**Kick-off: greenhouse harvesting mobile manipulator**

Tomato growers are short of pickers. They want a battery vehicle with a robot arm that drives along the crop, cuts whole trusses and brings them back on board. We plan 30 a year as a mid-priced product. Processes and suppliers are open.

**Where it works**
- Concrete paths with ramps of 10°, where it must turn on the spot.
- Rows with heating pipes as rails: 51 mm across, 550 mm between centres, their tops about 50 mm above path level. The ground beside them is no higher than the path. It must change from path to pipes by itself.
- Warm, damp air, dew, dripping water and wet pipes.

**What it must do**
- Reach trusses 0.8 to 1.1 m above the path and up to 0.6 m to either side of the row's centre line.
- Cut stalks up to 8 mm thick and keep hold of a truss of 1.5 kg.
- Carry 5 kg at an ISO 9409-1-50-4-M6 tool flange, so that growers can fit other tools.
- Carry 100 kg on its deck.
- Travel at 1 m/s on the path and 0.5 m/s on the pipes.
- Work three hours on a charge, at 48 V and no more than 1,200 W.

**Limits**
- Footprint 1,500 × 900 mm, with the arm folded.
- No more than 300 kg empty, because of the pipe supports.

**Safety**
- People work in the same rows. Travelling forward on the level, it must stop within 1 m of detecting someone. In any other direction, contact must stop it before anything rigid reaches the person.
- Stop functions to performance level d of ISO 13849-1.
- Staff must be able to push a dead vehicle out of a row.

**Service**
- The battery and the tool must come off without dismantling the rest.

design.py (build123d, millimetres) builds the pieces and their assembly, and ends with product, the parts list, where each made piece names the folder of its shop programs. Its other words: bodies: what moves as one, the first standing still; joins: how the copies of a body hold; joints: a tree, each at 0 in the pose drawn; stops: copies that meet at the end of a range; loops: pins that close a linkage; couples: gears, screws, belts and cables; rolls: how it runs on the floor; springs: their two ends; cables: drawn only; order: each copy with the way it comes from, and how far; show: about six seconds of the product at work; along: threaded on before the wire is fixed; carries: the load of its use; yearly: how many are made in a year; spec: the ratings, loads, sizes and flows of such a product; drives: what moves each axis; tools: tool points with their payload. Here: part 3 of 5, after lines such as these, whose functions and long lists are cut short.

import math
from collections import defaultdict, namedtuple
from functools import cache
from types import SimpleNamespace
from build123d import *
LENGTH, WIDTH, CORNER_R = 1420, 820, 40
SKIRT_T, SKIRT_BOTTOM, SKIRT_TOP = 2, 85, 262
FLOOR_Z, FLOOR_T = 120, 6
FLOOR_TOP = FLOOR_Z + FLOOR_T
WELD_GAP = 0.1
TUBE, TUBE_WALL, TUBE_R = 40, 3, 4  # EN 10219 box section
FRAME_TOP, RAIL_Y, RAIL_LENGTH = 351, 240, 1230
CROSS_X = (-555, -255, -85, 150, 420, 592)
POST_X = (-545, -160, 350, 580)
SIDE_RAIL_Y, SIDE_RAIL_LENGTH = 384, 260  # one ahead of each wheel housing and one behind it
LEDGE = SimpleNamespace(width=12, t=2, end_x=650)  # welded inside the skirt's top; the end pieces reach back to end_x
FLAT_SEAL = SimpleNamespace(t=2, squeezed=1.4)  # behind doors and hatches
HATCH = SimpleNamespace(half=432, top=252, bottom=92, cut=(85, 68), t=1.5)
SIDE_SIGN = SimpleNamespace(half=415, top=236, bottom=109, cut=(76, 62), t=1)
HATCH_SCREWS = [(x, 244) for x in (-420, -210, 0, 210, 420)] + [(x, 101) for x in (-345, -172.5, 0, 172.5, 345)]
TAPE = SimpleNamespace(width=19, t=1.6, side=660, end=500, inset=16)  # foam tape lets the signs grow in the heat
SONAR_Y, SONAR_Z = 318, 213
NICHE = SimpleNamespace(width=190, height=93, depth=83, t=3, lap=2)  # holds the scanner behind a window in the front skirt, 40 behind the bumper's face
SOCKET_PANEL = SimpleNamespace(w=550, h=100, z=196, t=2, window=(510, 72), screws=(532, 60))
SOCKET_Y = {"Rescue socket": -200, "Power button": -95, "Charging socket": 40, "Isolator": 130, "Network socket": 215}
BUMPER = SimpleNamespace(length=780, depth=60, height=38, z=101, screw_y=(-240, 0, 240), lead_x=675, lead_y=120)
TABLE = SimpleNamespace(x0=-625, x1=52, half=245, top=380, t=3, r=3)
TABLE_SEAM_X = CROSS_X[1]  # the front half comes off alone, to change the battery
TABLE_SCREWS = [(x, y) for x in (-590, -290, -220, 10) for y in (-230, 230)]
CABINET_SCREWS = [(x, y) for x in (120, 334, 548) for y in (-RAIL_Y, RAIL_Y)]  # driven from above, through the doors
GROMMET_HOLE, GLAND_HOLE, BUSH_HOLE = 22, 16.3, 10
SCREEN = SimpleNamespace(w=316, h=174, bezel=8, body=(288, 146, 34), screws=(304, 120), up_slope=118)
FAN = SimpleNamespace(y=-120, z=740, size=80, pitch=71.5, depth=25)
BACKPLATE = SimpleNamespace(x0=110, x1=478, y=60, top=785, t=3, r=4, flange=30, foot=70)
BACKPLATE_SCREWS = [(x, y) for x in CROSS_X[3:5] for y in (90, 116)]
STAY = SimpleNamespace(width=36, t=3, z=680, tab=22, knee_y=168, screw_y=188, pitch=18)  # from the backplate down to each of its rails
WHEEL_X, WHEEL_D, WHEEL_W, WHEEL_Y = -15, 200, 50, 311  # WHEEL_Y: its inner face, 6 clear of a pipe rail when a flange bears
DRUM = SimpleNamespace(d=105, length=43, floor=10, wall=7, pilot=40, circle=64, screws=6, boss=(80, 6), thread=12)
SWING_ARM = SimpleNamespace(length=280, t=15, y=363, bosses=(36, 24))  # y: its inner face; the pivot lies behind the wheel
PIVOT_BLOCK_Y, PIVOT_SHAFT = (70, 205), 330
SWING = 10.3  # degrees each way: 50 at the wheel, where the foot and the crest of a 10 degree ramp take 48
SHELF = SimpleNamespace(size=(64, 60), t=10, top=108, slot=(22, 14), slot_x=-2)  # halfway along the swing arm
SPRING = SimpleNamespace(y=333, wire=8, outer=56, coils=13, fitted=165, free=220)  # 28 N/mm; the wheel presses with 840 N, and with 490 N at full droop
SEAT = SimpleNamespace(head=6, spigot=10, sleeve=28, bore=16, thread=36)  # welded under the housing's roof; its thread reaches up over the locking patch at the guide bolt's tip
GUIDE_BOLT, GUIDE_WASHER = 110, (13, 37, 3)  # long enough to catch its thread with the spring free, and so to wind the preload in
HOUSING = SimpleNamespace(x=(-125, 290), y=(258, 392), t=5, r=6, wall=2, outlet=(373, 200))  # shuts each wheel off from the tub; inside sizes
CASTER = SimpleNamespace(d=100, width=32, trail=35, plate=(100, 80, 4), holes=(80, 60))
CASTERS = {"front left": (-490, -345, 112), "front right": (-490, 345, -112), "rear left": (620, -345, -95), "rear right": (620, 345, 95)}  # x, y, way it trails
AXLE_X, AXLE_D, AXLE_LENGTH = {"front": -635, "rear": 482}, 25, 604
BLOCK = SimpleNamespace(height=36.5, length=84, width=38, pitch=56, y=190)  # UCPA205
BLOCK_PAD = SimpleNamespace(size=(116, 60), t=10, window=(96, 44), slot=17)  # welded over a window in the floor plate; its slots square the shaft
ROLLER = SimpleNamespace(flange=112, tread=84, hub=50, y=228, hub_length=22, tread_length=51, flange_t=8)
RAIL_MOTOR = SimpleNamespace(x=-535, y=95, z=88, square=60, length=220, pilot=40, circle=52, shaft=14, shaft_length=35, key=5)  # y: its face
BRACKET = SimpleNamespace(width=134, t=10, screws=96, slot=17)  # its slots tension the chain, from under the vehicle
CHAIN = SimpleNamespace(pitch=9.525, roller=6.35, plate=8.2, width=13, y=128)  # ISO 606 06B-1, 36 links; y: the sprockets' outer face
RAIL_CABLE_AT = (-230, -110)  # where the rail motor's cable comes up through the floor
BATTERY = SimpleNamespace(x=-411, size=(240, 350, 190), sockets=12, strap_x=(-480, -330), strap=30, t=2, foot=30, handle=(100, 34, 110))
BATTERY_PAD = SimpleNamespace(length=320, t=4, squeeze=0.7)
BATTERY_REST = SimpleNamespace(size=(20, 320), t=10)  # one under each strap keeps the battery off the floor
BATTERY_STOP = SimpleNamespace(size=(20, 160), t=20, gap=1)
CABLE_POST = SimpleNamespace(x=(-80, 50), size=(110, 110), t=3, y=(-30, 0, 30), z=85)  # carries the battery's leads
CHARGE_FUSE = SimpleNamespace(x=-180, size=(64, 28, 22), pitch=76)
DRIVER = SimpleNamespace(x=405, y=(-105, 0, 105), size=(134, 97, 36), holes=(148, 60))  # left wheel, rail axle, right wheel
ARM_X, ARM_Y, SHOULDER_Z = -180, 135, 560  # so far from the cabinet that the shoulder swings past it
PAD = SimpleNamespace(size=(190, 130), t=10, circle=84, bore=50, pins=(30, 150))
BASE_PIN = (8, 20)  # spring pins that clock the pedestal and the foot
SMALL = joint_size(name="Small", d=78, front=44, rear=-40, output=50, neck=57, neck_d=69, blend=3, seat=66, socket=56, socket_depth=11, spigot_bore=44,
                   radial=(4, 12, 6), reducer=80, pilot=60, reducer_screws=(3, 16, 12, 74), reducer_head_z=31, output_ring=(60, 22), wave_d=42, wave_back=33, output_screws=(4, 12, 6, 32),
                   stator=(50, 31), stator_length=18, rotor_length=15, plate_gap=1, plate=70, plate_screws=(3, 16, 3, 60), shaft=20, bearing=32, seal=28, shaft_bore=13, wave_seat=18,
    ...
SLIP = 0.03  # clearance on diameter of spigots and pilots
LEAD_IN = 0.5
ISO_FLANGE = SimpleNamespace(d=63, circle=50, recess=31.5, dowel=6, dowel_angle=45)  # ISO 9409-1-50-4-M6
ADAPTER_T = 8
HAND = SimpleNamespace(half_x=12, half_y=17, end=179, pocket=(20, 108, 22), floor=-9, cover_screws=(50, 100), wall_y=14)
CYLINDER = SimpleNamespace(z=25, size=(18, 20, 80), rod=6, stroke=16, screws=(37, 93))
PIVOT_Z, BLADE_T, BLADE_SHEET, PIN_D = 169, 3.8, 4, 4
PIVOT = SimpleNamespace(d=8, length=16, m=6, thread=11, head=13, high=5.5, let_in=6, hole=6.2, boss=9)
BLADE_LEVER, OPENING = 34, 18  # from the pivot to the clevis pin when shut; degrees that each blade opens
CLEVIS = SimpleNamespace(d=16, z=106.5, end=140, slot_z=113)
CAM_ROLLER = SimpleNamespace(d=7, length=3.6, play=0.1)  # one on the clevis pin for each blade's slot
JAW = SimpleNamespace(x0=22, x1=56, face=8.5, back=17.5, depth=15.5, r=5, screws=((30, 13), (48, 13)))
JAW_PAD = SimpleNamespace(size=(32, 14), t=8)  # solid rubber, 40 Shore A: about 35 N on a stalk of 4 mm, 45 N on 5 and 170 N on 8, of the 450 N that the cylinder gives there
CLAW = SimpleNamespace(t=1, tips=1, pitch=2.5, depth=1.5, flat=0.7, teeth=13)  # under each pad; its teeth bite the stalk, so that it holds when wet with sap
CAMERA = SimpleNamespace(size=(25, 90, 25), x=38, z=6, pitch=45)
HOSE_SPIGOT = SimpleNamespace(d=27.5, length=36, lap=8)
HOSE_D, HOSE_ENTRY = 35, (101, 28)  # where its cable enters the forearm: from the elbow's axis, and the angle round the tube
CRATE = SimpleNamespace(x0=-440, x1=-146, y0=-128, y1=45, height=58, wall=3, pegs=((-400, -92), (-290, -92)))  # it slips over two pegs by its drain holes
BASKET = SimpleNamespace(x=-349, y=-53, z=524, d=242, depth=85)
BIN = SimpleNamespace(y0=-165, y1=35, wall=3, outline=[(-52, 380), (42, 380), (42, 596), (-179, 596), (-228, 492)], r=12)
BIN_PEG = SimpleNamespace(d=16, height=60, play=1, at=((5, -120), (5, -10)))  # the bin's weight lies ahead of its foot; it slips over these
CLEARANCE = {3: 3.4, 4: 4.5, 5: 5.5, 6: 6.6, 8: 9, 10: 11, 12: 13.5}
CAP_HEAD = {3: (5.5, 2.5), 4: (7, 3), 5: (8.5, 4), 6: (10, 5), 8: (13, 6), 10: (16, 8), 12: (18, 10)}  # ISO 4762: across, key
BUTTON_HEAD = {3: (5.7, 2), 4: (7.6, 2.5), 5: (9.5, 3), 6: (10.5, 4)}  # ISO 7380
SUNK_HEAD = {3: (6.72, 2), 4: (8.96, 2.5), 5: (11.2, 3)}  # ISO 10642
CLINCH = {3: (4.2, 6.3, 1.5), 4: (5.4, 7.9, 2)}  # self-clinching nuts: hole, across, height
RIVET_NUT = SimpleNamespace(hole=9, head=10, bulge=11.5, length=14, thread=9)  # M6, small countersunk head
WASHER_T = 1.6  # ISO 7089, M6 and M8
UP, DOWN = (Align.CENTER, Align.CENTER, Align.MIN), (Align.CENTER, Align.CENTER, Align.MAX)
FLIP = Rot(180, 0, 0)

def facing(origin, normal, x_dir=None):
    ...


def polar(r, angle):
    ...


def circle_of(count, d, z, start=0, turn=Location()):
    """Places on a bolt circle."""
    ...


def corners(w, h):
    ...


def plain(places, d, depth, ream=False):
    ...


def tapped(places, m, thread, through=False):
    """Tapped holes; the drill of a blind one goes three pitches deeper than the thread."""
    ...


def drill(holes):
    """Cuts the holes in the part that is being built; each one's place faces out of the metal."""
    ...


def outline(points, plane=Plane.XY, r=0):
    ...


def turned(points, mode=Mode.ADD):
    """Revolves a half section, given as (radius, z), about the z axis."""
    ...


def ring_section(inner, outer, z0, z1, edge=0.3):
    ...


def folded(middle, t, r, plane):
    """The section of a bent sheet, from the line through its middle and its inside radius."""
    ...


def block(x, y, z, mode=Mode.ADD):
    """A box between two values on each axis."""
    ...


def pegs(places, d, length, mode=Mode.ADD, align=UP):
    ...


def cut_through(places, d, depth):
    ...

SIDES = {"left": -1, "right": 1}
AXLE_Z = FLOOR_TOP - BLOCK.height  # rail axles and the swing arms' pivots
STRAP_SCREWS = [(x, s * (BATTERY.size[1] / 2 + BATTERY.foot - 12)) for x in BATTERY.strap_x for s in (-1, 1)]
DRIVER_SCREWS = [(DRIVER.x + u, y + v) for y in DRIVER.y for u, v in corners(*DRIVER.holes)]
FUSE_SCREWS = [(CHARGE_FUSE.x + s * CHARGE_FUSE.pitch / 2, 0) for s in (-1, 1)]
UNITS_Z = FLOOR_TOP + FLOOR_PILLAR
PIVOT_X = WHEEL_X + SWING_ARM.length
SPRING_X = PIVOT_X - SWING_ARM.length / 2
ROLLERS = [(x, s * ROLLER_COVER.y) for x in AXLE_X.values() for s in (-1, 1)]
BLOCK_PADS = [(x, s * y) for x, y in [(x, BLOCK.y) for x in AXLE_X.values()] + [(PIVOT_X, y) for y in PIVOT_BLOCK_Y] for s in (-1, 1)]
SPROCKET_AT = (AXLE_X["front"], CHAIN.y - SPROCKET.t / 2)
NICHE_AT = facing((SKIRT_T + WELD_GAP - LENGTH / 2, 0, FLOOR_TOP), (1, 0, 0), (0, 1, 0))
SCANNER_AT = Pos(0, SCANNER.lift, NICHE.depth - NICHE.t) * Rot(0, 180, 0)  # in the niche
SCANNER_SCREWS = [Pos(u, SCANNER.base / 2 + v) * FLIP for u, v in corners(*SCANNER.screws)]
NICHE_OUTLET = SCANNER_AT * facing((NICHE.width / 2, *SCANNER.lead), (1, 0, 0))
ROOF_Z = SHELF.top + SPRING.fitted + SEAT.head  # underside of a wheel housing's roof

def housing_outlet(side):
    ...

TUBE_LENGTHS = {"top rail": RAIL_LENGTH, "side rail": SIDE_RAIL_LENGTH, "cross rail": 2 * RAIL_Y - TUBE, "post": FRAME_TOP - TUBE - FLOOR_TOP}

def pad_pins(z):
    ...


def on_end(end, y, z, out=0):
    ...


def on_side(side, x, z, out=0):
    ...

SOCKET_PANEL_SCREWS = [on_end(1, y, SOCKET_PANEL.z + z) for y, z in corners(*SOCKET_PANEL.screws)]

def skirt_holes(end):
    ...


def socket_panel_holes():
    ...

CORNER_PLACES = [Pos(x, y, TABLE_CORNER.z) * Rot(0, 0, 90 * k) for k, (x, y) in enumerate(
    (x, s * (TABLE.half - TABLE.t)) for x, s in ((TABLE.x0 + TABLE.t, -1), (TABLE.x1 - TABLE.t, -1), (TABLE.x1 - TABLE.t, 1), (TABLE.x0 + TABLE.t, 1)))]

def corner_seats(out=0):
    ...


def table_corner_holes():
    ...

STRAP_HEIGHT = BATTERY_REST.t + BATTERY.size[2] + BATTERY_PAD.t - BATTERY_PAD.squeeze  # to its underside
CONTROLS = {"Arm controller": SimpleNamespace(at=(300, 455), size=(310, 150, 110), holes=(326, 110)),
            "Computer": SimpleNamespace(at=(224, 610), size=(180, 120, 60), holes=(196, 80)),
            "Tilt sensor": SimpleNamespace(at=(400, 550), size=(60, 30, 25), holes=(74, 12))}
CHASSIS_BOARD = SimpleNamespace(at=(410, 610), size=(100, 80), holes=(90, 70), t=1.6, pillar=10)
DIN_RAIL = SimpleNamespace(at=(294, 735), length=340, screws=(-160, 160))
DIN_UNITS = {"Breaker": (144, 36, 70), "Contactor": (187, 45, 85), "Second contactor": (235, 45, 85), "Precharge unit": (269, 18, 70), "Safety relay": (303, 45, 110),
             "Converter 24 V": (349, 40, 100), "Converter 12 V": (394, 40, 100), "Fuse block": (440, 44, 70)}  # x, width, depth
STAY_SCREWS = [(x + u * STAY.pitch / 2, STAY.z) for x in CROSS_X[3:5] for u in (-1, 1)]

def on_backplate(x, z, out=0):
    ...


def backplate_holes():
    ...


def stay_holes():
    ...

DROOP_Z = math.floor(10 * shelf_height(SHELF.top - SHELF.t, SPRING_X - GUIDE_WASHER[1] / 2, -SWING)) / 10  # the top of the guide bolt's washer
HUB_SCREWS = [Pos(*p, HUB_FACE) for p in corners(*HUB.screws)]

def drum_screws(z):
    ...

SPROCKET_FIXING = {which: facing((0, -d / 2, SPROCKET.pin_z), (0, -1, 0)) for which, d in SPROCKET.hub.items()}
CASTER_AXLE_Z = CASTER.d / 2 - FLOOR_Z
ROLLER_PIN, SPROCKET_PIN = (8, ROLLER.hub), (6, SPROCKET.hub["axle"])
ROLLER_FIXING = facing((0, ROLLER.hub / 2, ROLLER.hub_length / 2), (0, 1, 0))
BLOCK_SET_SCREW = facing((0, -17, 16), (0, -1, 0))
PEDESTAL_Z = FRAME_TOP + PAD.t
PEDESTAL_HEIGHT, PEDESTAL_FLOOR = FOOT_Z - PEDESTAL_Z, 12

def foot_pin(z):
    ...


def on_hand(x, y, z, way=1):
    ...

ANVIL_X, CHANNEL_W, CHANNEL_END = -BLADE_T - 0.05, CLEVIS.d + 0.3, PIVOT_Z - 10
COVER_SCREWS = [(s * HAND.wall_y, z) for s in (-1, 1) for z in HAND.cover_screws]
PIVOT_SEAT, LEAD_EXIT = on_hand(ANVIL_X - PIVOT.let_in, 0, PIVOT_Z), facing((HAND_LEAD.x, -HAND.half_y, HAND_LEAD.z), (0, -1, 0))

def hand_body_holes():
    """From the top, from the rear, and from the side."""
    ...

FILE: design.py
@cache
def make_hand_body():
    z0, z1, width = HAND.pocket
    with BuildPart() as part:
        block((-HAND.half_x, HAND.half_x), (-HAND.half_y, HAND.half_y), (ADAPTER_T, HAND.end))
        block((ANVIL_X, 20), (-20, 20), (z1, HAND.end), Mode.SUBTRACT)
        with BuildSketch(Plane.YZ.offset(HAND.floor)):
            with Locations((0, (z0 + z1) / 2 + 2)):
                RectangleRounded(width, z1 - z0 + 4, 3.5)
        extrude(amount=30, mode=Mode.SUBTRACT)
        with BuildSketch(Plane.YZ.offset(-CHANNEL_W / 2)):
            with Locations((0, (z1 + CHANNEL_END) / 2 - 3)):
                RectangleRounded(CHANNEL_W, CHANNEL_END - z1 + 6, 3.5)
        extrude(amount=30, mode=Mode.SUBTRACT)
        pegs([PIVOT_SEAT], PIVOT.d, PIVOT.let_in, Mode.SUBTRACT)  # bored H7
        drill([h for holes in hand_body_holes() for h in holes])
    return part.part


@cache
def make_cutter_cylinder():
    with BuildPart() as part:
        with BuildSketch(Plane.XY.offset(CYLINDER.z)):
            RectangleRounded(*CYLINDER.size[:2], 2)
        extrude(amount=CYLINDER.size[2])
        cut_through([Pos(0, 0, CYLINDER.z + CYLINDER.size[2])], CYLINDER.rod + 0.1, 26)
        cut_through([on_hand(HAND.floor, 0, z, -1) for z in CYLINDER.screws], 3, 5.5)
    return part.part


@cache
def make_cutter_cylinder_rod():
    with BuildPart() as part:
        turned([(0, CLEVIS.z - 26), (CYLINDER.rod / 2, CLEVIS.z - 26), (CYLINDER.rod / 2, CLEVIS.z), (2, CLEVIS.z), (2, CLEVIS.z + 6), (0, CLEVIS.z + 6)])
    return part.part


CLEVIS_PIN_Z, CLEVIS_SLOT = PIVOT_Z - BLADE_LEVER, 2 * BLADE_T + 0.4
CLEVIS_SECTION = [(0, CLEVIS.z), (CLEVIS.d / 2, CLEVIS.z, LEAD_IN), (CLEVIS.d / 2, CLEVIS.end, LEAD_IN), (0, CLEVIS.end)]


def clevis_holes():
    return tapped([Pos(0, 0, CLEVIS.z) * FLIP], 4, CLEVIS.slot_z - CLEVIS.z, True) + plain([on_hand(CLEVIS.d / 2, 0, CLEVIS_PIN_Z)], PIN_D - 0.02, CLEVIS.d, ream=True)


@cache
def make_clevis():
    with BuildPart() as part:
        turned(CLEVIS_SECTION)
        block((-CLEVIS_SLOT / 2, CLEVIS_SLOT / 2), (-CLEVIS.d, CLEVIS.d), (CLEVIS.slot_z, CLEVIS.end), Mode.SUBTRACT)
        drill(clevis_holes())
    return part.part


CAM_ROLLER_SECTION = [(d / 2, z) for d, z in ((PIN_D + CAM_ROLLER.play, 0), (CAM_ROLLER.d, 0), (CAM_ROLLER.d, CAM_ROLLER.length), (PIN_D + CAM_ROLLER.play, CAM_ROLLER.length))]  # its edges are tumbled


@cache
def make_cam_roller():
    with BuildPart() as part:
        turned(CAM_ROLLER_SECTION)
    return part.part


EDGE = SimpleNamespace(y=-0.5, x0=JAW.x0 - 2, x1=JAW.x1 - 1, land=0.2, angle=40)  # the shearing edge
SLOT_ENDS = ((-BLADE_LEVER, 0), polar(BLADE_LEVER - CYLINDER.stroke, 180 - OPENING))  # the clevis pin in the blade, shut and open
SLOT_WIDTH, SLOT_OVERRUN = CAM_ROLLER.d + CAM_ROLLER.play, 1.05


def blade_holes(t):
    top = (BLADE_T + t) / 2
    return plain([Pos(0, 0, top)], PIVOT.d, t, ream=True) + tapped([Pos(*p, top) for p in JAW.screws], 3, t, True)


def blade_blank(t, slot=SLOT_WIDTH):
    """The blade at thickness t, with no edge yet: x along the tool from the pivot, z from its flat side."""
    with BuildPart() as part:
        with BuildSketch(Plane.XY.offset((BLADE_T - t) / 2)):
            Circle(PIVOT.boss)
            with Locations(*SLOT_ENDS):
                Circle(7)
            make_hull()
            Polygon((0, EDGE.y), (EDGE.x1, EDGE.y), (EDGE.x1, 12), (EDGE.x1 - 3, JAW.back - 1), (JAW.x0 + 2, JAW.back - 1), (0, 7), align=None)
            middle = (Vector(SLOT_ENDS[0]) + Vector(SLOT_ENDS[1])) / 2
            SlotCenterPoint(middle, middle + (Vector(SLOT_ENDS[1]) - middle) * SLOT_OVERRUN, slot, mode=Mode.SUBTRACT)
        extrude(amount=t)
        drill(blade_holes(t))
    return part.part


@cache
def make_finger_blade():
    blank, run = blade_blank(BLADE_T), (BLADE_T - EDGE.land) / math.tan(math.radians(EDGE.angle))
    with BuildPart() as part:
        add(blank)
        extrude(outline([(EDGE.y, EDGE.land), (EDGE.y + run, BLADE_T), (EDGE.y, BLADE_T)], Plane.YZ.offset(EDGE.x0)), EDGE.x1 + 4 - EDGE.x0, dir=(1, 0, 0), mode=Mode.SUBTRACT)
    return part.part


def jaw_screws(way):
    """Their heads bear on the claw."""
    return [Pos(*p, -way * (BLADE_T + JAW.depth + CLAW.t)) * (FLIP if way > 0 else Location()) for p in JAW.screws]


def finger_tip(way):
    """Under the upper blade (way 1) or the lower one (-1); both reach equally far below the plane of the cut."""
    top, bottom = 0 if way > 0 else BLADE_T, -way * (BLADE_T + JAW.depth)
    with BuildPart() as part:
        with BuildSketch(Plane.XY.offset(top)) as sketch:
            with Locations(((JAW.x0 + JAW.x1) / 2, (JAW.face + JAW.back) / 2)):
                Rectangle(JAW.x1 - JAW.x0, JAW.back - JAW.face)
            fillet(sketch.vertices().group_by(Axis.Y)[-1], JAW.r)
            with Locations(*JAW.screws):
                Circle(CLEARANCE[3] / 2, mode=Mode.SUBTRACT)
        extrude(amount=bottom - top)
    return part.part


@cache
def make_finger_claw():
    c, middle = CLAW, (JAW.x0 + JAW.x1) / 2
    with BuildPart() as part:
        with BuildSketch() as sketch:
            with Locations((middle, c.tips + c.depth)):
                Rectangle(JAW.x1 - JAW.x0, JAW.back - c.tips - c.depth, align=(Align.CENTER, Align.MIN))
            fillet(sketch.vertices().group_by(Axis.Y)[-1], JAW.r)
            with Locations((middle, c.tips)):
                with GridLocations(c.pitch, 0, c.teeth, 1):
                    Polygon((-c.flat / 2, 0), (c.flat / 2, 0), ((c.pitch - c.flat) / 2, c.depth), ((c.flat - c.pitch) / 2, c.depth), align=None)
            with Locations(*JAW.screws):
                Circle(CLEARANCE[3] / 2, mode=Mode.SUBTRACT)
        extrude(amount=c.t)
    return part.part


@cache
def make_upper_finger_tip():
    return finger_tip(1)


@cache
def make_lower_finger_tip():
    return finger_tip(-1)


@cache
def make_finger_pad():
    with BuildPart() as part:
        with BuildSketch():
            RectangleRounded(*JAW_PAD.size, 2)
        extrude(amount=JAW_PAD.t)
    return part.part


CAMERA_BRACKET = SimpleNamespace(t=3, upright_z=28, shelf_end=-4, shelf_width=60)
CAMERA_SCREWS = [on_hand(CAMERA.x - CAMERA_BRACKET.t, s * CAMERA.pitch / 2, CAMERA.z, -1) for s in (-1, 1)]


def camera_bracket_holes():
    """For the key to the flange's top screw: the hand comes off with its camera on."""
    return plain([Pos(ISO_FLANGE.circle / 2, 0, CAMERA_BRACKET.upright_z - CAMERA_BRACKET.t / 2) * FLIP], 7, CAMERA_BRACKET.t)


@cache
def make_camera_bracket():
    """Covers the cylinder, and rises at the rear to the camera's shelf."""
    b = CAMERA_BRACKET
    low, high = HAND.half_x + b.t / 2, CAMERA.x - b.t / 2
    with BuildPart() as part:
        extrude(folded([(low, HAND.pocket[1]), (low, b.upright_z), (high, b.upright_z), (high, b.shelf_end)], b.t, b.t, Plane.XZ), HAND.half_y + 2, both=True)
        with BuildSketch(Plane.YZ.offset(CAMERA.x - b.t)):
            with Locations((0, CAMERA.z)):
                RectangleRounded(b.shelf_width, 2 * (CAMERA.z - b.shelf_end), 3)
        extrude(amount=b.t)
        cut_through([on_hand(HAND.half_x + b.t, y, z) for y, z in COVER_SCREWS] + CAMERA_SCREWS, CLEARANCE[3], b.t)
        drill(camera_bracket_holes())
    return part.part


@cache
def make_stereo_camera():
    high, wide, deep = CAMERA.size
    with BuildPart() as part:
        with BuildSketch(Plane.XY.offset(CAMERA.z - deep / 2)):
            with Locations((CAMERA.x + high / 2, 0)):
                RectangleRounded(high, wide, 11)
        extrude(amount=deep)
        cut_through([Pos(CAMERA.x + high / 2, y, CAMERA.z + deep / 2) for y in (-32, -10, 18, 32)], 9, 1.5)
        cut_through([at * Pos(0, 0, -CAMERA_BRACKET.t) for at in CAMERA_SCREWS], 3, 6)
    return part.part


# ================================================================ electrical units and things on the table
def flanged_box(size, holes):
    """A unit that is screwed down by a flange at each end."""
    with BuildPart() as part:
        with BuildSketch():
            RectangleRounded(*size[:2], 4)
        extrude(amount=size[2])
        Box(holes[0] + 12, size[1] - 10, 2, align=UP)
        with Locations(Pos(0, 0, size[2])):
            with GridLocations(size[0] / 11, 0, 9, 1):  # cooling fins
                Box(size[0] / 22, size[1], 6, align=DOWN, mode=Mode.SUBTRACT)
        cut_through([Pos(*p, 2) for p in corners(*holes)], 5, 2)
    return part.part


@cache
def make_wheel_driver():
    return flanged_box(DRIVER.size, DRIVER.holes)


@cache
def make_control_unit(name):
    return flanged_box(CONTROLS[name].size, CONTROLS[name].holes)


@cache
def make_battery():
    length, width, height = BATTERY.size
    with BuildPart() as part:
        with BuildSketch():
            RectangleRounded(length, width, 10)
        extrude(amount=height)
        block((length / 2, length / 2 + BATTERY.sockets), (-45, 45), (60, 90))  # power and charge sockets
        span, rise, y = BATTERY.handle
        for s in (-1, 1):  # carrying handles, between the straps
            add(rod([(6 - span / 2, s * y, height - 1), (6 - span / 2, s * y, height + rise), (6 + span / 2, s * y, height + rise), (6 + span / 2, s * y, height - 1)], 10, 12))
    return part.part


@cache
def make_charge_fuse():
    f = CHARGE_FUSE
    with BuildPart() as part:
        with BuildSketch():
            RectangleRounded(*f.size[:2], 4)
        extrude(amount=f.size[2])
        with BuildSketch():
            SlotOverall(f.pitch + 12, 12)
            with GridLocations(f.pitch, 0, 2, 1):
                Circle(CLEARANCE[4] / 2, mode=Mode.SUBTRACT)
        extrude(amount=2)
    return part.part


@cache
def make_mounting_rail():
    """EN 60715 top-hat rail, 35 x 7.5."""
    half = [(13.5, 0), (13.5, 6.5), (17.5, 6.5), (17.5, 7.5), (12.5, 7.5), (12.5, 1)]
    with BuildPart() as part:
        extrude(outline(half + [(-y, z) for y, z in reversed(half)], Plane.YZ), DIN_RAIL.length / 2, both=True)
        cut_through([Pos(u, 0, 1) for u in DIN_RAIL.screws], 5, 1)
    return part.part


@cache
def make_rail_unit(name):
    _, width, depth = DIN_UNITS[name]
    with BuildPart() as part:
        block((-width / 2, width / 2), (-45, 45), (3, depth - 15))
        block((-width / 2, width / 2), (-23, 23), (depth - 15, depth))
        block((-width, width), (-17.5, 17.5), (6.5, 7.5), Mode.SUBTRACT)
        block((-width, width), (-17, 17), (0, 7), Mode.SUBTRACT)
    return part.part


@cache
def make_touch_screen():
    with BuildPart() as part:
        with BuildSketch():
            RectangleRounded(SCREEN.w, SCREEN.h, 5)
        extrude(amount=SCREEN.bezel)
        Box(*SCREEN.body, align=DOWN)
        with Locations((0, 0, SCREEN.bezel)):
            Box(SCREEN.w - 30, SCREEN.h - 24, 1, align=DOWN, mode=Mode.SUBTRACT)
        cut_through([Pos(*p) * FLIP for p in corners(*SCREEN.screws)], 4, SCREEN.bezel - 1)
    return part.part

@cache
def make_cabinet_fan():
    with BuildPart() as part:
        with BuildSketch():
            RectangleRounded(FAN.size, FAN.size, 4)
            Circle(FAN.size / 2 - 2, mode=Mode.SUBTRACT)
            Circle(16)
            with PolarLocations(27, 7):
                Rectangle(24, 3)
            with Locations(*corners(FAN.pitch, FAN.pitch)):
                Circle(2, mode=Mode.SUBTRACT)
        extrude(amount=FAN.depth)
    return part.part


DEVICE_DEPTH = 32
# The heads of the 22 mm panel devices, as half sections.
DEVICE_HEADS = {"Sonar": [(20, 0), (20, 4, 2), (14, 4), (13, 2), (0, 2)],
                "Key switch": [(15, 0), (15, 8, 2), (9, 8), (9, 12, 1), (0, 12)],
                "Power button": [(17, 0), (17, 5, 2), (12, 5), (12, 7, 1), (0, 7)],
                "Charging socket": [(24, 0), (24, 4), (19, 4), (19, 14, 2), (0, 14)],
                "Isolator": [(24, 0), (24, 5, 1), (16, 5), (14, 18, 2), (0, 18)],
                "Network socket": [(17, 0), (17, 11, 2), (0, 11)],
                "Rescue socket": [(17, 0), (17, 11, 2), (0, 11)],
                "Mode switch": [(20, 0), (20, 3), (15, 3), (15, 13, 1), (9, 13), (8, 24, 2), (0, 24)],
                "Reset button": [(14.5, 0), (14.5, 7, 1), (11, 7), (11, 9, 1), (0, 9)],
                "Run lamp": [(14.5, 0), (14.5, 5), (12, 10), (7, 13), (0, 14)],
                "Emergency stop button": [(15, 0), (15, 12), (10, 12), (10, 18), (20, 18), (20, 25), (14, 30), (0, 32)],
                "Beacon": [(22, 0), (22, 50, 5), (0, 50)]}


@cache
def make_panel_device(name):
    with BuildPart() as part:
        turned([(0, -DEVICE_DEPTH), (11, -DEVICE_DEPTH, 1), (11, 0), *DEVICE_HEADS[name]])
        if name == "Key switch":
            block((-1, 1), (-10, 10), (12, 30))
    return part.part


@cache
def make_panel_nut():
    with BuildPart() as part:
        with BuildSketch():
            RegularPolygon(15, 8)
            Circle(11, mode=Mode.SUBTRACT)
        extrude(amount=5)
    return part.part


@cache
def make_grommet(sheet, cable_d):
    r, bore = GROMMET_HOLE / 2, cable_d / 2 + 0.1
    with BuildPart() as part:
        turned([(bore, 2), (r + 3, 2, 1), (r + 3, 0), (r, 0), (r, -sheet), (r + 1.5, -sheet), (r, -sheet - 2), (bore, -sheet - 2)])
    return part.part


@cache
def make_lead_bush(lead_d, hole=BUSH_HOLE, length=9):
    """Slit rubber plug that grips a lead."""
    with BuildPart() as part:
        turned(ring_section(lead_d + 0.2, hole + 0.5, -length, 0, LEAD_IN))
    return part.part


@cache
def make_cable_gland():
    """M16 x 1.5, drawn up on a cable of 9 mm."""
    with BuildPart() as part:
        hexagon_bar(19, 3.5)
        turned([(4.6, -8), (8, -8, 0.6), (8, 6), (10, 6), (10, 22, 3), (4.6, 22)])
        cut_through([Pos(0, 0, 22)], 9.2, 30)
    return part.part


@cache
def make_gland_nut():
    with BuildPart() as part:
        hexagon_bar(22, 5)
        cut_through([Pos(0, 0, 5)], 16, 5)
    return part.part


@cache
def make_remote_control():
    with BuildPart() as part:
        Box(140, 72, 30, align=UP)
        fillet(part.edges().filter_by(Axis.Z), 14)
        fillet(part.edges().group_by(Axis.Z)[-1], 5)
        with Locations((12, 0, 30)):
            with GridLocations(24, 28, 4, 2):
                Cylinder(7, 2, align=UP)
    return part.part


@cache
def make_crate():
    """A stacking bin with a scooped end; it stands on z = 0."""
    c = CRATE
    with BuildPart() as part:
        extrude(outline([(c.x0, 0), (c.x1, 0), (c.x1, 34), (c.x1 - 40, c.height), (c.x0, c.height)], Plane.XZ.offset(-c.y0)), c.y1 - c.y0, dir=(0, 1, 0))
        block((c.x0 + c.wall, c.x1 - c.wall), (c.y0 + c.wall, c.y1 - c.wall), (c.wall, c.height), Mode.SUBTRACT)
        cut_through([Pos(*p, c.wall) for p in c.pegs], BIN_PEG.d + BIN_PEG.play, c.wall)
        for y in (c.y0 - 1, c.y1 + 1):
            block((c.x0, c.x1 - 42), (y - 1, y + 1), (c.height - 6, c.height))
            for x in (c.x0 + 2, c.x0 + 50, c.x0 + 112, c.x1 - 112, c.x1 - 50):
                block((x - 2, x + 2), (y - 1, y + 1), (0, c.height))
    return part.part


@cache
def make_basket():
    """Round and ribbed; its bottom lies on z = 0."""
    r, deep = BASKET.d / 2, BASKET.depth
    ribs = [(0, 6), (28, 6), (32, 0), (44, 0), (48, 6), (68, 6), (72, 0), (84, 0), (88, 6), (100, 6), (104, 0), (r - 6, 0), (r, 6)]
    with BuildPart() as part:
        turned(ribs + [(r, 14), (r - 10, 18), (r - 10, deep - 12), (r, deep - 8), (r, deep), (r - 13, deep), (r - 13, 9), (0, 9)])
        with Locations((0, 0, deep / 2 + 3)):
            with PolarLocations(r - 11, 18):
                Box(10, 16, deep - 55, mode=Mode.SUBTRACT)
    return part.part


STAND_Y = BASKET.y - 6
STAND_FOOT = SimpleNamespace(x=(-430, -236), y=(-118, 33), d=10, r=15)  # a closed frame that lies on the crate's floor
STAND_RODS = [[(-386, 389), (-384, 519), (-407, 641), (-458, 741)], [(-251, 389), (-323, 546), (-347, 676), (-398, 686)]]  # x, z


def rod(points, d, r):
    with BuildPart() as part:
        with BuildLine() as path:
            FilletPolyline(*points, radius=r)
        with BuildSketch(Plane(path.line @ 0, z_dir=path.line % 0)):
            Circle(d / 2)
        sweep()
    return part.part


@cache
def make_basket_stand():
    """The wire frame that holds the basket on edge."""
    rods = [rod([(p[0][0], BASKET.y + BASKET.depth, p[0][1])] + [(x, STAND_Y, z) for x, z in p], 12, 14) for p in STAND_RODS]
    with BuildPart() as part:
        add(rods)
        f = STAND_FOOT
        with BuildSketch(Plane.XY.offset(TABLE.top + CRATE.wall + f.d / 2), mode=Mode.PRIVATE) as plan:
            with Locations((sum(f.x) / 2, sum(f.y) / 2)):
                RectangleRounded(f.x[1] - f.x[0], f.y[1] - f.y[0], f.r)
        path = plan.sketch.face().outer_wire()
        with BuildSketch(Plane(path @ 0, z_dir=path % 0)):
            Circle(f.d / 2)
        sweep(path=path)
        x0, x1 = (p[0][0] for p in STAND_RODS)
        pegs([facing((x0, BASKET.y + BASKET.depth - 6, BASKET.z - BASKET.d / 2 - 5), (1, 0, 0))], 10, x1 - x0)
    return part.part


@cache
def make_basket_clip():
    stand = make_basket_stand()
    with BuildPart() as part:
        with BuildSketch(Plane.XZ.offset(-STAND_Y - 5)):
            with Locations((-353, 533)):
                RectangleRounded(68, 30, 4, rotation=18)
        extrude(amount=15)
        add(stand, mode=Mode.SUBTRACT)
    return part.part


@cache
def make_basket_knob():
    stand = make_basket_stand()
    with BuildPart() as part:
        with BuildSketch(Plane.XZ.offset(-STAND_Y - 5)):
            with Locations((-402, 694)):
                Circle(20)
                with PolarLocations(17, 5):
                    Circle(12)
        extrude(amount=24)
        add(stand, mode=Mode.SUBTRACT)
    return part.part


def bin_form(inset):
    """The bin's outside or inside, run on past its rim."""
    *foot, rim, nose = BIN.outline
    above = Vector(rim) + (Vector(rim) - Vector(nose)) / 2
    with BuildPart() as part:
        with BuildSketch(Plane.XZ.offset(-BIN.y0 - inset)) as side:
            Polygon(*foot[:2], (foot[2][0], above.Y), (above.X, above.Y), nose, align=None)
            if inset:
                offset(amount=-inset, kind=Kind.INTERSECTION)
            fillet(side.vertices(), BIN.r + 3 - inset)
        extrude(amount=BIN.y0 - BIN.y1 + 2 * inset)
        fillet([e for face in part.faces().filter_by(Axis.Y) for e in face.edges()], BIN.r - inset)
    return part.part


@cache
def make_fruit_bin():
    """White, open at the top; its nose leans over the crate."""
    outside, inside = bin_form(0), bin_form(BIN.wall)
    with BuildPart() as part:
        add(outside)
        add(inside, mode=Mode.SUBTRACT)
        split(bisect_by=Plane.XY.offset(BIN.outline[2][1]), keep=Keep.BOTTOM)
        sockets, bore = [Pos(*p, TABLE.top) for p in BIN_PEG.at], BIN_PEG.d + BIN_PEG.play
        pegs(sockets, bore + 2 * BIN.wall, BIN_PEG.height + 2 + BIN.wall)
        pegs(sockets, bore, BIN_PEG.height + 2, Mode.SUBTRACT)
    return part.part


# The hose's way round the forearm: x from the elbow's axis toward the wrist, y down, z away from the upper arm.
HOSE_PATH = [(236, -16, 58), (160, -38, 60), (100, -57, 38), (72, -56, -8), (76, -18, -49), (94, 38, -51), (121, 99, -42), (150, 143, 0), (157, 100, 42), (128, 32, 50), (108, -4, 53)]


HOSE_LINE = Edge.make_spline(HOSE_PATH, tangents=[(-1, -0.2, 0), (-0.5, -0.9, 0.2)])
HOSE_MOUTH = facing(HOSE_LINE @ 0 + (HOSE_LINE % 0) * HOSE_SPIGOT.lap, HOSE_LINE % 0)


@cache
def make_hose():
    with BuildPart() as part:
        count = 2 * round(HOSE_LINE.length / 14)
        for extra, mode in ((0, Mode.ADD), (-3.5, Mode.SUBTRACT)):
            rings, across = [], Vector(0, 0, 1)
            for k in range(count + 1):
                way = HOSE_LINE % (k / count)
                across = (across - way * across.dot(way)).normalized()
                r = HOSE_D / 2 + (extra or -1.6 * (k % 2))  # corrugated outside
                rings.append(Wire.make_circle(r, Plane(HOSE_LINE @ (k / count), x_dir=across, z_dir=way)))
            add(Solid.make_loft(rings, ruled=True), mode=mode)
    return part.part


@cache
def make_hose_holder(end):
    """A strap round the forearm tube with a swivel clip for the hose, 8 mm from its one end (0) or its other (1)."""
    along = abs(end - 8 / HOSE_LINE.length)
    middle = HOSE_LINE @ along
    foot = Vector(middle.X, 0, 0)
    loops = [(facing(foot, (1, 0, 0)), SMALL.tube[0], 8), (facing(middle, HOSE_LINE % along), HOSE_D, 10)]
    with BuildPart() as part:
        pegs([facing(foot, middle - foot)], 7, (middle - foot).length)
        for wall, mode in ((1.5, Mode.ADD), (0, Mode.SUBTRACT)):
            for at, d, width in loops:
                pegs([at], d + 2 * wall, width if wall else 20, mode, (Align.CENTER,) * 3)
    return part.part


# ================================================================ fasteners
def hex_socket(key, top, depth):
    with BuildSketch(Plane.XY.offset(top - depth)) as sketch:
        RegularPolygon(key / 2, 6, major_radius=False)
    return sketch.sketch


def screw(head, m, length, key, top, depth):
    with BuildPart() as part:
        turned([(0, -length), (m / 2, -length, min(0.12 * m, 0.6)), *head, (0, top)])
        extrude(hex_socket(key, top, depth), depth, mode=Mode.SUBTRACT)
    return part.part


@cache
def make_cap_screw(m, length):
    d, key = CAP_HEAD[m]
    return screw([(m / 2, 0), (d / 2, 0), (d / 2, m, 0.1 * m)], m, length, key, m, 0.55 * m)


@cache
def make_button_screw(m, length):
    d, key = BUTTON_HEAD[m]
    return screw([(m / 2, 0), (d / 2, 0), (d / 2, 0.08 * m), (0.45 * d, 0.22 * m), (0.39 * m, 0.55 * m)], m, length, key, 0.55 * m, 0.35 * m)


@cache
def make_flange_screw(length):
    """ISO 7380-2 M6."""
    return screw([(3, 0), (6.8, 0), (6.8, 1.2), (5, 1.2), (2.4, 3.3)], 6, length, 4, 3.3, 2.1)


@cache
def make_sunk_screw(m, length):
    d, key = SUNK_HEAD[m]
    return screw([(m / 2, (m - d) / 2), (d / 2, 0)], m, length, key, 0, 0.44 * m)


@cache
def make_set_screw(m, length):
    return screw([(m / 2, 0)], m, length, m / 2, 0, 0.39 * length)


@cache
def make_blade_pivot():
    """The origin lies on the face that the shoulder bears on."""
    p = PIVOT
    r, top = (p.d - SLIP) / 2, p.length + p.high
    return screw([(p.m / 2, 0), (r, 0), (r, p.length), (p.head / 2, p.length), (p.head / 2, top, LEAD_IN)], p.m, p.thread, p.d / 2, top, p.high / 2)


@cache
def make_clinch_nut(m):
    hole, across, height = CLINCH[m]
    with BuildPart() as part:
        turned([(m / 2, -0.9), (hole / 2, -0.9), (hole / 2, 0), (across / 2, 0), (across / 2, height), (m / 2, height)])
    return part.part


@cache
def make_rivet_nut():
    """As set, with its bulge behind the tube's wall."""
    n = RIVET_NUT
    r, start = n.hole / 2, n.thread - n.length
    with BuildPart() as part:
        turned([(3.3, 0), (n.head / 2, 0), (r, r - n.head / 2), (r, -TUBE_WALL), (n.bulge / 2, -TUBE_WALL), (n.bulge / 2, start), (r, start), (r, -n.length), (3, -n.length), (3, start), (3.3, start)])
    return part.part


def hexagon_bar(flats, length):
    with BuildSketch() as sketch:
        RegularPolygon(flats / 2, 6, major_radius=False)
    extrude(sketch.sketch, length)


@cache
def make_lock_nut():
    """ISO 7040 M6."""
    with BuildPart() as part:
        hexagon_bar(10, 5.2)
        turned([(0, 5.2), (4.7, 5.2), (4, 7), (0, 7)])
        cut_through([Pos(0, 0, 7)], 6, 7)
    return part.part


@cache
def make_guide_bolt():
    with BuildPart() as part:
        hexagon_bar(18, 7.5)
        turned([(0, 0), (0, -GUIDE_BOLT), (6, -GUIDE_BOLT, 0.6), (6, 0)])
    return part.part


@cache
def make_pillar(m, length, stud):
    """Hexagon pillar with a stud below z = 0 and a tapped hole on top."""
    with BuildPart() as part:
        hexagon_bar({3: 5.5, 4: 7, 6: 10}[m], length)
        Cylinder(m / 2, stud, align=DOWN)
        cut_through([Pos(0, 0, length)], m, min(length - 2, 2.5 * m))
    return part.part


@cache
def make_washer(bore, outer, t):
    with BuildPart() as part:
        Cylinder(outer / 2, t, align=UP)
        cut_through([Pos(0, 0, t)], bore, t)
    return part.part


@cache
def make_spring_pin(d, length):
    """As fitted; it hangs from z = 0, and its slit is left out"""
    with BuildPart() as part:
        turned([(0.3 * d, 0), (d / 2, 0, 0.1 * d), (d / 2, -length, 0.1 * d), (0.3 * d, -length)])
    return part.part


@cache
def make_dowel(d, length):
    with BuildPart() as part:
        turned([(0, 0), (d / 2, 0, 0.1 * d), (d / 2, length, 0.1 * d), (0, length)])
    return part.part


# ================================================================ where each copy goes, and in which order
PLACES, BODIES, JOINS, JOINTS, ORDER = defaultdict(list), defaultdict(list), [], [], []
LOOPS, COUPLES, DRIVES, STOPS, SPRINGS, FASTENERS = [], [], [], [], [], {}
ABOVE, BELOW = (0, 0, 1), (0, 0, -1)


def xyz(v):
    return [round(c, 4) for c in Vector(v)]


def point(at, x=0, y=0, z=0):
    return xyz((at * Pos(x, y, z)).position)


def heading(at, x=0, y=0, z=1):
    return [round(c, 7) for c in ((at * Pos(x, y, z)).position - at.position).normalized()]


def copy(piece, at=Location(), body="chassis"):
    PLACES[piece].append(at)
    BODIES[body].append(f"{piece}-{len(PLACES[piece])}")
    return BODIES[body][-1]


def put(names, way, travel=400, then=()):
    """A step of the order; then holds the further moves that lead out of the product."""
    step = {"put": [names] if isinstance(names, str) else names}
    return step | ({"path": [[c * travel for c in way], *map(list, then)]} if then else {"from": list(way), "travel": travel})


def group(name, steps, way, travel=600, then=()):
    first = next(k for k, step in enumerate(steps) if "put" in step)
    return [{"group": name, "steps": [{"put": step["put"]} if k == first else step for k, step in enumerate(steps)]}, put("@" + name, way, travel, then)]


def driven_in(piece, places, body="chassis", travel=60, then=()):
    """Steps for copies that each come along their own z; those that come the same way share a step."""
    ways = defaultdict(list)
    for at in places:
        ways[tuple(heading(at))].append(copy(piece, at, body))
    return [put(names, way, travel, then) for way, names in ways.items()]


def screws(kind, m, length, places, body="chassis", travel=None, then=()):
    piece = f"{kind} screw M{m}x{length}" + ("" if kind == "Button" else ", thread lock")  # button heads hold what is opened in service
    FASTENERS[piece] = {"bought": {"Cap": "ISO4762", "Button": "ISO7380", "Sunk": "ISO10642", "Set": "ISO4026"}[kind] + f" M{m}x{length}"}
    return driven_in(piece, places, body, travel or length + 15, then)


def join(how, first, *others):
    JOINS.extend([first, other, how] for other in others)


def spring_pins(size, places, tight_in, body="chassis", travel=None):
    """Each place is that of a pin's outer end."""
    piece = f"Spring pin {size[0]}x{size[1]}"
    FASTENERS[piece] = {"bought": f"spring pin ISO 8752 {size[0]} x {size[1]}", "finish": "blackened steel", "material": "spring steel", "grams": round(0.004 * size[0] ** 2 * size[1], 1)}
    steps = driven_in(piece, places, body, travel or size[1] + 5)
    join("press", tight_in, *[pin for step in steps for pin in step["put"]])
    return steps


def hinge(name, on, moves, at, **more):
    JOINTS.append({"name": name, "type": "hinge", "on": on, "moves": moves, "at": point(at), "axis": heading(at), **more})


def panel_device(name, at, sheet):
    return driven_in(name, [at]) + driven_in("Panel nut", [at * Pos(0, 0, -sheet) * FLIP], travel=40)


def grommet(piece, at, wall):
    name = copy(piece, at)
    join("snap", wall, name)
    return put(name, heading(at), 30)


def gland(at, sheet):
    return driven_in("Cable gland", [at]) + driven_in("Gland nut", [at * Pos(0, 0, -sheet) * FLIP], travel=30)


def with_nuts(piece, at, holes, way, travel=400, then=()):
    """A sheet with a clinch nut pressed into the far side of each of these holes."""
    sheet = copy(piece, at)
    steps = [put(sheet, way)]
    for m, (d, _, _) in CLINCH.items():
        steps += driven_in(f"Clinch nut M{m}", [at * h.at * Pos(0, 0, -h.depth) * FLIP for h in holes if h.d == d], travel=10)
    join("press", sheet, *[nut for step in steps[1:] for nut in step["put"]])
    return group(sheet.lower().replace("-", " "), steps, way, travel, then)


def rivet_nuts(rail, points):
    nuts = [copy("Rivet nut", Pos(x, y, FRAME_TOP)) for x, y in points]
    join("crimp", rail, *nuts)
    return put(nuts, ABOVE, 30)


def taped(piece, tape, wall, at, edges):
    """A sign on two strips of foam tape, along its upper and its lower edge."""
    strips = [copy(tape, at * Pos(0, v)) for v in (max(edges) - TAPE.inset, min(edges) + TAPE.inset)]
    sign = copy(piece, at * Pos(0, 0, TAPE.t))
    for face in (wall, sign):
        join("glue", face, *strips)
    return [put(strips, heading(at), 60), put(sign, heading(at), 60)]


def weld_tub():
    floor, h = copy("Floor plate", Pos(0, 0, FLOOR_Z)), HOUSING
    ORDER.append({"put": [floor]})
    level, on_floor = FRAME_TOP - TUBE / 2, lambda piece, points: [copy(piece, Pos(x, y, FLOOR_TOP)) for x, y in points]
    lugs = [copy("Motor lug", facing((RAIL_MOTOR.x + s * BRACKET.screws / 2, RAIL_MOTOR.y, RAIL_MOTOR.z), (0, -1, 0), (1, 0, 0))) for s in (-1, 1)]
    ORDER.append(put(lugs, BELOW))
    for side, s in SIDES.items():
        roof = copy(f"{side.capitalize()} wheel housing")
        walls = [copy("Housing wall", facing((0, s * y + h.wall / 2, 0), (0, -1, 0), (1, 0, 0))) for y in (h.y[0] - h.wall / 2, h.y[1] + h.wall / 2)]
        reach = h.t + WELD_GAP + SIDE_RAIL_LENGTH / 2
        sides = [copy("Side rail", Pos(x, s * SIDE_RAIL_Y, FLOOR_TOP + TUBE / 2)) for x in (h.x[0] - reach, h.x[1] + reach)]
        seat = copy("Spring seat", Pos(SPRING_X, s * SPRING.y, ROOF_Z - SEAT.head))
        ORDER.extend([*group(f"{side} wheel housing", [put(roof, ABOVE), put(seat, BELOW)], ABOVE), put(walls, ABOVE), put(sides, ABOVE)])
        join("weld", floor, roof, *walls, *sides)  # all round, watertight
        join("weld", roof, seat, *walls, *sides)
    posts = {s: [copy("Post", Pos(x, s * RAIL_Y, FLOOR_TOP + TUBE_LENGTHS["post"] / 2) * Rot(0, 90, 0)) for x in POST_X] for s in (-1, 1)}
    rails = {s: copy(f"{side.capitalize()} top rail", Pos(0, s * RAIL_Y, level)) for side, s in SIDES.items()}
    cross = [copy("Backplate rail" if x in CROSS_X[3:5] else "Cross rail", Pos(x, 0, level) * Rot(0, 0, 90)) for x in CROSS_X]
    pad = copy("Pedestal pad", Pos(ARM_X, ARM_Y, FRAME_TOP))
    small = on_floor("Battery stop", [(BATTERY.x + s * ((BATTERY.size[0] + BATTERY_STOP.size[0]) / 2 + BATTERY_STOP.gap), 0) for s in (-1, 1)])
    small += on_floor("Caster pad", [(x, y) for x, y, _ in CASTERS.values()]) + on_floor("Bearing pad", BLOCK_PADS) + on_floor("Roller cover", ROLLERS) + on_floor("Sprocket cover", [SPROCKET_AT])
    small += [copy("Cable post", facing((x, 0, FLOOR_TOP), (1, 0, 0), (0, 1, 0))) for x in CABLE_POST.x]
    small += on_floor("Battery rest", [(x, 0) for x in BATTERY.strap_x]) + [copy("Scanner niche", NICHE_AT)]
    ORDER.extend([put(small + posts[-1] + posts[1], ABOVE), put(list(rails.values()), ABOVE), put(cross, ABOVE), put(pad, ABOVE)])
    skirts = ["Front skirt-1", "Rear skirt-1"]
    for piece, end in (("Front skirt", -1), ("Rear skirt", 1)):
        ORDER.extend(with_nuts(piece, Location(), skirt_holes(end), (end, 0, 0), 900))
    ends = [copy("End ledge", Pos(0, 0, SKIRT_TOP - LEDGE.t) * Rot(0, 0, turn)) for turn in (180, 0)]
    strips = [copy("Side ledge", Pos(0, s * (WIDTH / 2 - SKIRT_T - WELD_GAP - LEDGE.width / 2), SKIRT_TOP - LEDGE.t)) for s in (-1, 1)]
    ORDER.extend([put(ends, ABOVE), put(strips, ABOVE)])
    ORDER.extend(rivet_nuts(rails[s], [p for p in TABLE_SCREWS + CABINET_SCREWS if p[1] * s > 0]) for s in (-1, 1))
    ORDER.extend(rivet_nuts(cross[k], [p for p in BACKPLATE_SCREWS if p[0] == CROSS_X[k]] + [(CROSS_X[k], STAY.screw_y)]) for k in (3, 4))
    join("weld", floor, *lugs, *small, *posts[-1], *posts[1], *skirts)  # MIG fillets; the skirt is stitched, and its seam sealed before coating
    for s in (-1, 1):
        join("weld", rails[s], *posts[s], *cross)
    join("weld", pad, *cross[1:3])
    join("weld", *skirts)
    join("weld", skirts[0], "Scanner niche-1")
    for half, ledge in zip(skirts, ends):
        join("weld", half, ledge, *strips)


def fit_ends():
    for end in (-1, 1):
        ORDER.append(grommet("Floor grommet", Pos(end * BUMPER.lead_x, end * BUMPER.lead_y, FLOOR_TOP), "Floor plate-1"))
        ORDER.extend(driven_in("Bumper", [on_end(end, 0, BUMPER.z)]))
        ORDER.extend(screws("Cap", 5, 12, [on_end(end, y, BUMPER.z, -SKIRT_T) * FLIP for y in BUMPER.screw_y]))
        for s in (-1, 1):
            ORDER.extend(panel_device("Sonar", on_end(end, s * SONAR_Y, SONAR_Z), SKIRT_T))
    scanner = NICHE_AT * SCANNER_AT
    ORDER.append(grommet("Post grommet", NICHE_AT * NICHE_OUTLET, "Scanner niche-1"))
    ORDER.extend(driven_in("Laser scanner", [scanner], travel=150) + screws("Cap", 5, 12, [scanner * at * Pos(0, 0, NICHE.t) for at in SCANNER_SCREWS]))
    ORDER.extend(with_nuts("Socket panel", on_end(1, 0, SOCKET_PANEL.z, -SKIRT_T - SOCKET_PANEL.t), socket_panel_holes(), (-1, 0, 0), 30, [(0, 0, 400)]))
    ORDER.extend(screws("Button", 4, 6, SOCKET_PANEL_SCREWS))
    for name, y in SOCKET_Y.items():
        ORDER.extend(panel_device(name, on_end(1, y, SOCKET_PANEL.z, -SKIRT_T), SOCKET_PANEL.t))


def fit_casters():
    for name, (x, y, trails) in CASTERS.items():
        seat = Pos(x, y, FLOOR_Z)
        fork = seat * Rot(0, 0, trails)
        axle = fork * Pos(CASTER.trail, 0, CASTER_AXLE_Z) * Rot(90, 0, 0)
        ORDER.append(put([copy("Caster plate", seat), copy("Caster fork", fork, f"{name} fork"), copy("Caster wheel", axle, f"{name} caster")], BELOW))
        ORDER.extend(screws("Cap", 8, 20, [seat * Pos(*p, -CASTER.plate[2]) * FLIP for p in corners(*CASTER.holes)]))
        hinge(f"{name} swivel", "chassis", f"{name} fork", seat * Pos(0, 0, -12.5))
        hinge(f"{name} caster", f"{name} fork", f"{name} caster", axle)


def pillow_block(x, y, s, body, way):
    """Steps for a block that is slid on its shaft from that way; its set screw lies toward side s."""
    seat = facing((x, y, AXLE_Z), (0, s, 0), (-s, 0, 0))
    return [put([copy("Pillow block", seat), copy("Pillow block ring", seat, body)], way), *screws("Set", 6, 6, [seat * BLOCK_SET_SCREW * Pos(0, 0, 1.5)], body)]


def hang_blocks(points):
    seats = [Pos(x + u * BLOCK.pitch / 2, y, FLOOR_TOP + BLOCK_PAD.t) for x, y in points for u in (-1, 1)]
    ORDER.extend(driven_in("Washer M10", seats, travel=300) + screws("Cap", 10, 25, [at * Pos(0, 0, 2) for at in seats], travel=300))


def fit_rail_axles():
    along = lambda x, y, z: facing((x, y, z), (0, -1, 0), (1, 0, 0))
    for name, x in AXLE_X.items():
        body, axle = f"{name} rail axle", copy("Rail axle", along(x, 0, AXLE_Z), f"{name} rail axle")
        steps = [put(axle, ABOVE)]
        if name == "front":
            sprocket = along(x, CHAIN.y, AXLE_Z)
            steps += [put(copy("Axle sprocket", sprocket, body), (0, 1, 0)), *spring_pins(SPROCKET_PIN, [sprocket * SPROCKET_FIXING["axle"]], axle, body)]
        for s in (-1, 1):
            hub = facing((x, s * ROLLER.y, AXLE_Z), (0, s, 0), (-s, 0, 0))
            steps += pillow_block(x, s * BLOCK.y, s, body, (0, s, 0))
            steps += [put(copy("Rail roller", hub, body), (0, s, 0)), *spring_pins(ROLLER_PIN, [hub * ROLLER_FIXING], axle, body)]
        ORDER.extend(group(body, steps, BELOW))
        hang_blocks([(x, s * BLOCK.y) for s in (-1, 1)])
        hinge(body, "chassis", body, facing((x, 0, AXLE_Z), (0, 1, 0)))
    m = RAIL_MOTOR
    face, pinion = facing((m.x, m.y, m.z), (0, 1, 0), (1, 0, 0)), along(m.x, CHAIN.y, m.z)
    motor = [copy("Rail gearmotor", face), copy("Rail gearmotor shaft", face, "rail motor")]
    steps = [put(copy("Motor bracket", along(m.x, m.y + BRACKET.t, m.z)), ABOVE), put(motor, (0, -1, 0), 45), *screws("Cap", 5, 16, [face * at for at in circle_of(4, m.circle, BRACKET.t, 45)])]
    steps += [put(copy("Motor sprocket", pinion, "rail motor"), (0, 1, 0), 30), *screws("Set", 5, 6, [pinion * SPROCKET_FIXING["motor"] * Pos(0, 0, -1)], "rail motor")]
    slots = [face * Pos(s * BRACKET.screws / 2, 0, BRACKET.t) for s in (-1, 1)]
    ORDER.extend(group("rail motor", steps, BELOW) + driven_in("Washer M8", slots, travel=25) + screws("Cap", 8, 20, [at * Pos(0, 0, WASHER_T) for at in slots]))
    ORDER.append({"put": [copy("Chain", sprocket)], "in_place": "opened"})  # at its joining link
    hinge("rail motor", "chassis", "rail motor", face)
    COUPLES.append({"follows": "rail motor", "drive": "front rail axle", "between": ["Motor sprocket-1", "Axle sprocket-1"], "belt": "Chain-1"})
    DRIVES.append({"joint": "front rail axle", "by": motor, "rated": 15, "peak": 45, "speed": 1370, "brake": True})  # on the pipes it keeps pace with the drums


def fit_wheel_drive(side, s):
    """Built on the bench, and lifted into its housing with the spring free; the guide bolt then winds the preload in from below."""
    drive, wheel, a = f"{side} drive", f"{side} wheel", SWING_ARM
    arm = copy("Swing arm", facing((PIVOT_X, s * (a.y + a.t / 2) + a.t / 2, AXLE_Z), (0, -1, 0), (1, 0, 0)), drive)
    shaft = copy("Pivot shaft", facing((PIVOT_X, s * (a.y + a.t - PIVOT_SHAFT / 2), AXLE_Z), (0, 1, 0)), drive)
    shelf = copy("Spring shelf", Pos(SPRING_X, s * (a.y - SHELF.size[1] / 2), SHELF.top - SHELF.t), drive)
    join("weld", arm, shaft, shelf)
    steps = [put(arm, ABOVE), put(shaft, (0, -s, 0)), put(shelf, ABOVE)]
    for y in PIVOT_BLOCK_Y[::-1]:
        steps += pillow_block(PIVOT_X, s * y, s, drive, (0, -s, 0))
    axis = facing((WHEEL_X, s * WHEEL_Y, WHEEL_D / 2), (0, s, 0), (1, 0, 0))
    hub = [copy("Wheel gearmotor", axis, drive), copy("Drive wheel", axis, wheel)]
    drum = axis * Pos(0, 0, -DRUM.boss[1])
    with_drum = [put(hub, ABOVE), put(copy("Rail drum", drum, wheel), (0, -s, 0), 30), *screws("Cap", 6, 20, [drum * at for at in drum_screws(-DRUM.floor)], wheel, 60)]
    steps += group(wheel, with_drum, BELOW) + screws("Cap", 8, 25, [axis * at * Pos(0, 0, a.t) for at in HUB_SCREWS], drive)
    foot, head = Pos(SPRING_X, s * SPRING.y, SHELF.top), Pos(SPRING_X, s * SPRING.y, DROOP_Z - GUIDE_WASHER[2])
    spring, seat, washer = copy("Suspension spring", foot), f"Spring seat-{1 if s < 0 else 2}", copy("Guide washer", head)
    ORDER.extend(group(drive, steps + [put(spring, ABOVE)], BELOW))
    hang_blocks([(PIVOT_X, s * y) for y in PIVOT_BLOCK_Y])
    ORDER.extend(group(f"{side} guide bolt", [put(copy("Guide bolt", head * FLIP), BELOW), put(washer, ABOVE)], BELOW, 200))
    ORDER.append(grommet("Housing grommet", housing_outlet(s), f"{side.capitalize()} wheel housing-1"))
    hinge(f"{side} suspension", "chassis", drive, facing((PIVOT_X, s * PIVOT_BLOCK_Y[1], AXLE_Z), (0, 1, 0)), range=[-SWING, SWING], holds_by="load")  # the wheel drops into dips; on the pipes its drum holds it at mid travel
    hinge(wheel, drive, wheel, facing(point(axis, z=WHEEL_W * 0.75), (0, 1, 0)))
    DRIVES.append({"joint": wheel, "by": hub, "rated": 40, "peak": 120, "speed": 720, "brake": True})
    SPRINGS.append({"copy": spring, "from": [drive, point(foot)], "to": ["chassis", point(foot, z=SPRING.fitted)]})
    STOPS.extend([{"joint": f"{side} suspension", "at": -SWING, "between": [shelf, washer]}, {"joint": f"{side} suspension", "at": SWING, "between": [shelf, seat]}])


def fit_electrics():
    for k, x in enumerate(CABLE_POST.x):
        ORDER.extend(grommet("Post grommet", facing((x, y, FLOOR_TOP + CABLE_POST.z), (-1, 0, 0)), f"Cable post-{k + 1}") for y in CABLE_POST.y)
    ORDER.append(put(copy("Battery", Pos(BATTERY.x, 0, FLOOR_TOP + BATTERY_REST.t)), ABOVE))
    for k, x in enumerate(BATTERY.strap_x):
        strap, pad = copy("Battery strap", Pos(x, 0, FLOOR_TOP)), copy("Battery pad", Pos(x, 0, FLOOR_TOP + STRAP_HEIGHT - BATTERY_PAD.t))
        join("glue", strap, pad)
        ORDER.extend(group(f"strap {k + 1}", [put(strap, ABOVE), put(pad, BELOW)], ABOVE))
    ORDER.extend(screws("Cap", 6, 8, [Pos(x, y, FLOOR_TOP + BATTERY.t) for x, y in STRAP_SCREWS], travel=300))
    ORDER.extend(driven_in("Floor pillar", [Pos(x, y, FLOOR_TOP) for x, y in DRIVER_SCREWS + FUSE_SCREWS], travel=300))
    ORDER.append(put([copy("Wheel driver", Pos(DRIVER.x, y, UNITS_Z)) for y in DRIVER.y], ABOVE, 100, [(-120, 0, 0), (0, 0, 200)]))
    ORDER.append(put(copy("Charge fuse", Pos(CHARGE_FUSE.x, 0, UNITS_Z)), ABOVE))
    ORDER.extend(screws("Cap", 4, 8, [Pos(x, y, UNITS_Z + 2) for x, y in DRIVER_SCREWS + FUSE_SCREWS], travel=300))
    ORDER.append(grommet("Motor grommet", Pos(*RAIL_CABLE_AT, FLOOR_TOP), "Floor plate-1"))
    steps, b = with_nuts("Backplate", Location(), backplate_holes(), ABOVE), CHASSIS_BOARD
    for name, unit in CONTROLS.items():
        steps += driven_in(name, [on_backplate(*unit.at)], travel=200) + screws("Cap", 4, 8, [on_backplate(*unit.at, 2) * Pos(*p) for p in corners(*unit.holes)])
    spots = [on_backplate(*b.at) * Pos(*p) for p in corners(*b.holes)]
    steps += driven_in("Short pillar", spots) + driven_in("Chassis board", [on_backplate(*b.at, b.pillar)], travel=200) + screws("Button", 3, 6, [at * Pos(0, 0, b.pillar + b.t) for at in spots])
    steps += driven_in("Mounting rail", [on_backplate(*DIN_RAIL.at)], travel=200) + screws("Button", 4, 6, [on_backplate(*DIN_RAIL.at, 1) * Pos(u, 0) for u in DIN_RAIL.screws])
    for name, (x, _, _) in DIN_UNITS.items():
        steps.append(put(copy(name, on_backplate(x, DIN_RAIL.at[1])), (0, -1, 0)))
        join("snap", "Mounting rail-1", f"{name}-1")  # its own rail clip
    ORDER.extend(group("backplate", steps, ABOVE))
    to_rails = lambda seats: driven_in("Washer M6", seats) + screws("Cap", 6, 16, [at * Pos(0, 0, WASHER_T) for at in seats])
    ORDER.extend(to_rails([Pos(x, y, FRAME_TOP + BACKPLATE.t) for x, y in BACKPLATE_SCREWS]))
    for x in CROSS_X[3:5]:
        ORDER.extend(with_nuts("Backplate stay", Pos(x, 0, 0), stay_holes(), (0, 1, 0), 15, [(0, 0, 500)]))
    ORDER.extend(screws("Button", 4, 8, [on_backplate(*p) for p in STAY_SCREWS], travel=150) + to_rails([Pos(x, STAY.screw_y, FRAME_TOP + STAY.t) for x in CROSS_X[3:5]]))

def fit_deck():
    ORDER.extend(driven_in("Table pillar", [Pos(x, y, FRAME_TOP) for x, y in TABLE_SCREWS]))
    ORDER.extend([put(copy("Rim seal", Pos(0, 0, SKIRT_TOP)), ABOVE, 700), put(copy("Deck shell"), ABOVE, 700)])
    ORDER.extend(driven_in("Pillar seal", [Pos(x, y) for x, y in TABLE_SCREWS]))
    join("glue", "Rim seal-1", "End ledge-1", "End ledge-2", "Side ledge-1", "Side ledge-2")
    for piece, points, angles in (("Arm table", BIN_PEG.at, CORNER_PLACES[1:3]), ("Load table", CRATE.pegs, CORNER_PLACES[::3])):
        steps = [put(copy(piece), ABOVE), *driven_in("Bin peg", [Pos(*p, TABLE.top) for p in points]), *screws("Cap", 6, 12, [Pos(*p, TABLE.top - TABLE.t) * FLIP for p in points])]
        for at in angles:
            steps += with_nuts("Table corner", at, table_corner_holes(), BELOW, 40) + screws("Button", 4, 8, [at * seat for seat in corner_seats(TABLE.t)])
        if piece == "Arm table":
            steps.append(put(copy("Seam seal", Pos(TABLE_SEAM_X, 0, TABLE.top - TABLE.t)), (-1, 0, 0), 30))
        ORDER.extend(group(piece.lower(), steps, ABOVE))
    join("glue", "Arm table-1", "Seam seal-1")
    ORDER.extend(screws("Button", 6, 12, [Pos(x, y, TABLE.top) for x, y in TABLE_SCREWS]))
    pedestal = Pos(ARM_X, ARM_Y, PEDESTAL_Z)
    ORDER.extend(spring_pins(BASE_PIN, [Pos(ARM_X, ARM_Y, FRAME_TOP) * at for at in pad_pins(BASE_PIN[1])], "Pedestal pad-1", travel=60))
    steps = [put(copy("Pedestal", pedestal), ABOVE), put(copy("Pedestal seal", Pos(ARM_X, ARM_Y, TABLE.top)), BELOW, 60)]
    join("press", "Pedestal-1", "Pedestal seal-1")
    ORDER.extend(group("pedestal", steps + spring_pins(BASE_PIN, [pedestal * foot_pin(PEDESTAL_HEIGHT + BASE_PIN[1] / 2)], "Pedestal-1"), ABOVE))
    ORDER.extend(screws("Cap", 8, 20, [pedestal * at for at in circle_of(6, PAD.circle, PEDESTAL_FLOOR)], travel=100))
    for s in (-1, 1):
        out = FLAT_SEAL.squeezed + HATCH.t
        hatch, gasket = copy("Side hatch", on_side(s, 0, 0, FLAT_SEAL.squeezed)), copy("Hatch gasket", on_side(s, 0, 0, FLAT_SEAL.squeezed - FLAT_SEAL.t))
        join("glue", hatch, gasket)
        sign = taped("Side sign", "Side tape", hatch, on_side(s, 0, 0, out), (SIDE_SIGN.bottom, SIDE_SIGN.top))
        ORDER.extend(group(f"hatch {s + 2}", [put(hatch, ABOVE), put(gasket, (0, -s, 0), 30), *sign], (0, s, 0)) + screws("Button", 4, 8, [on_side(s, x, z, out) for x, z in HATCH_SCREWS]))
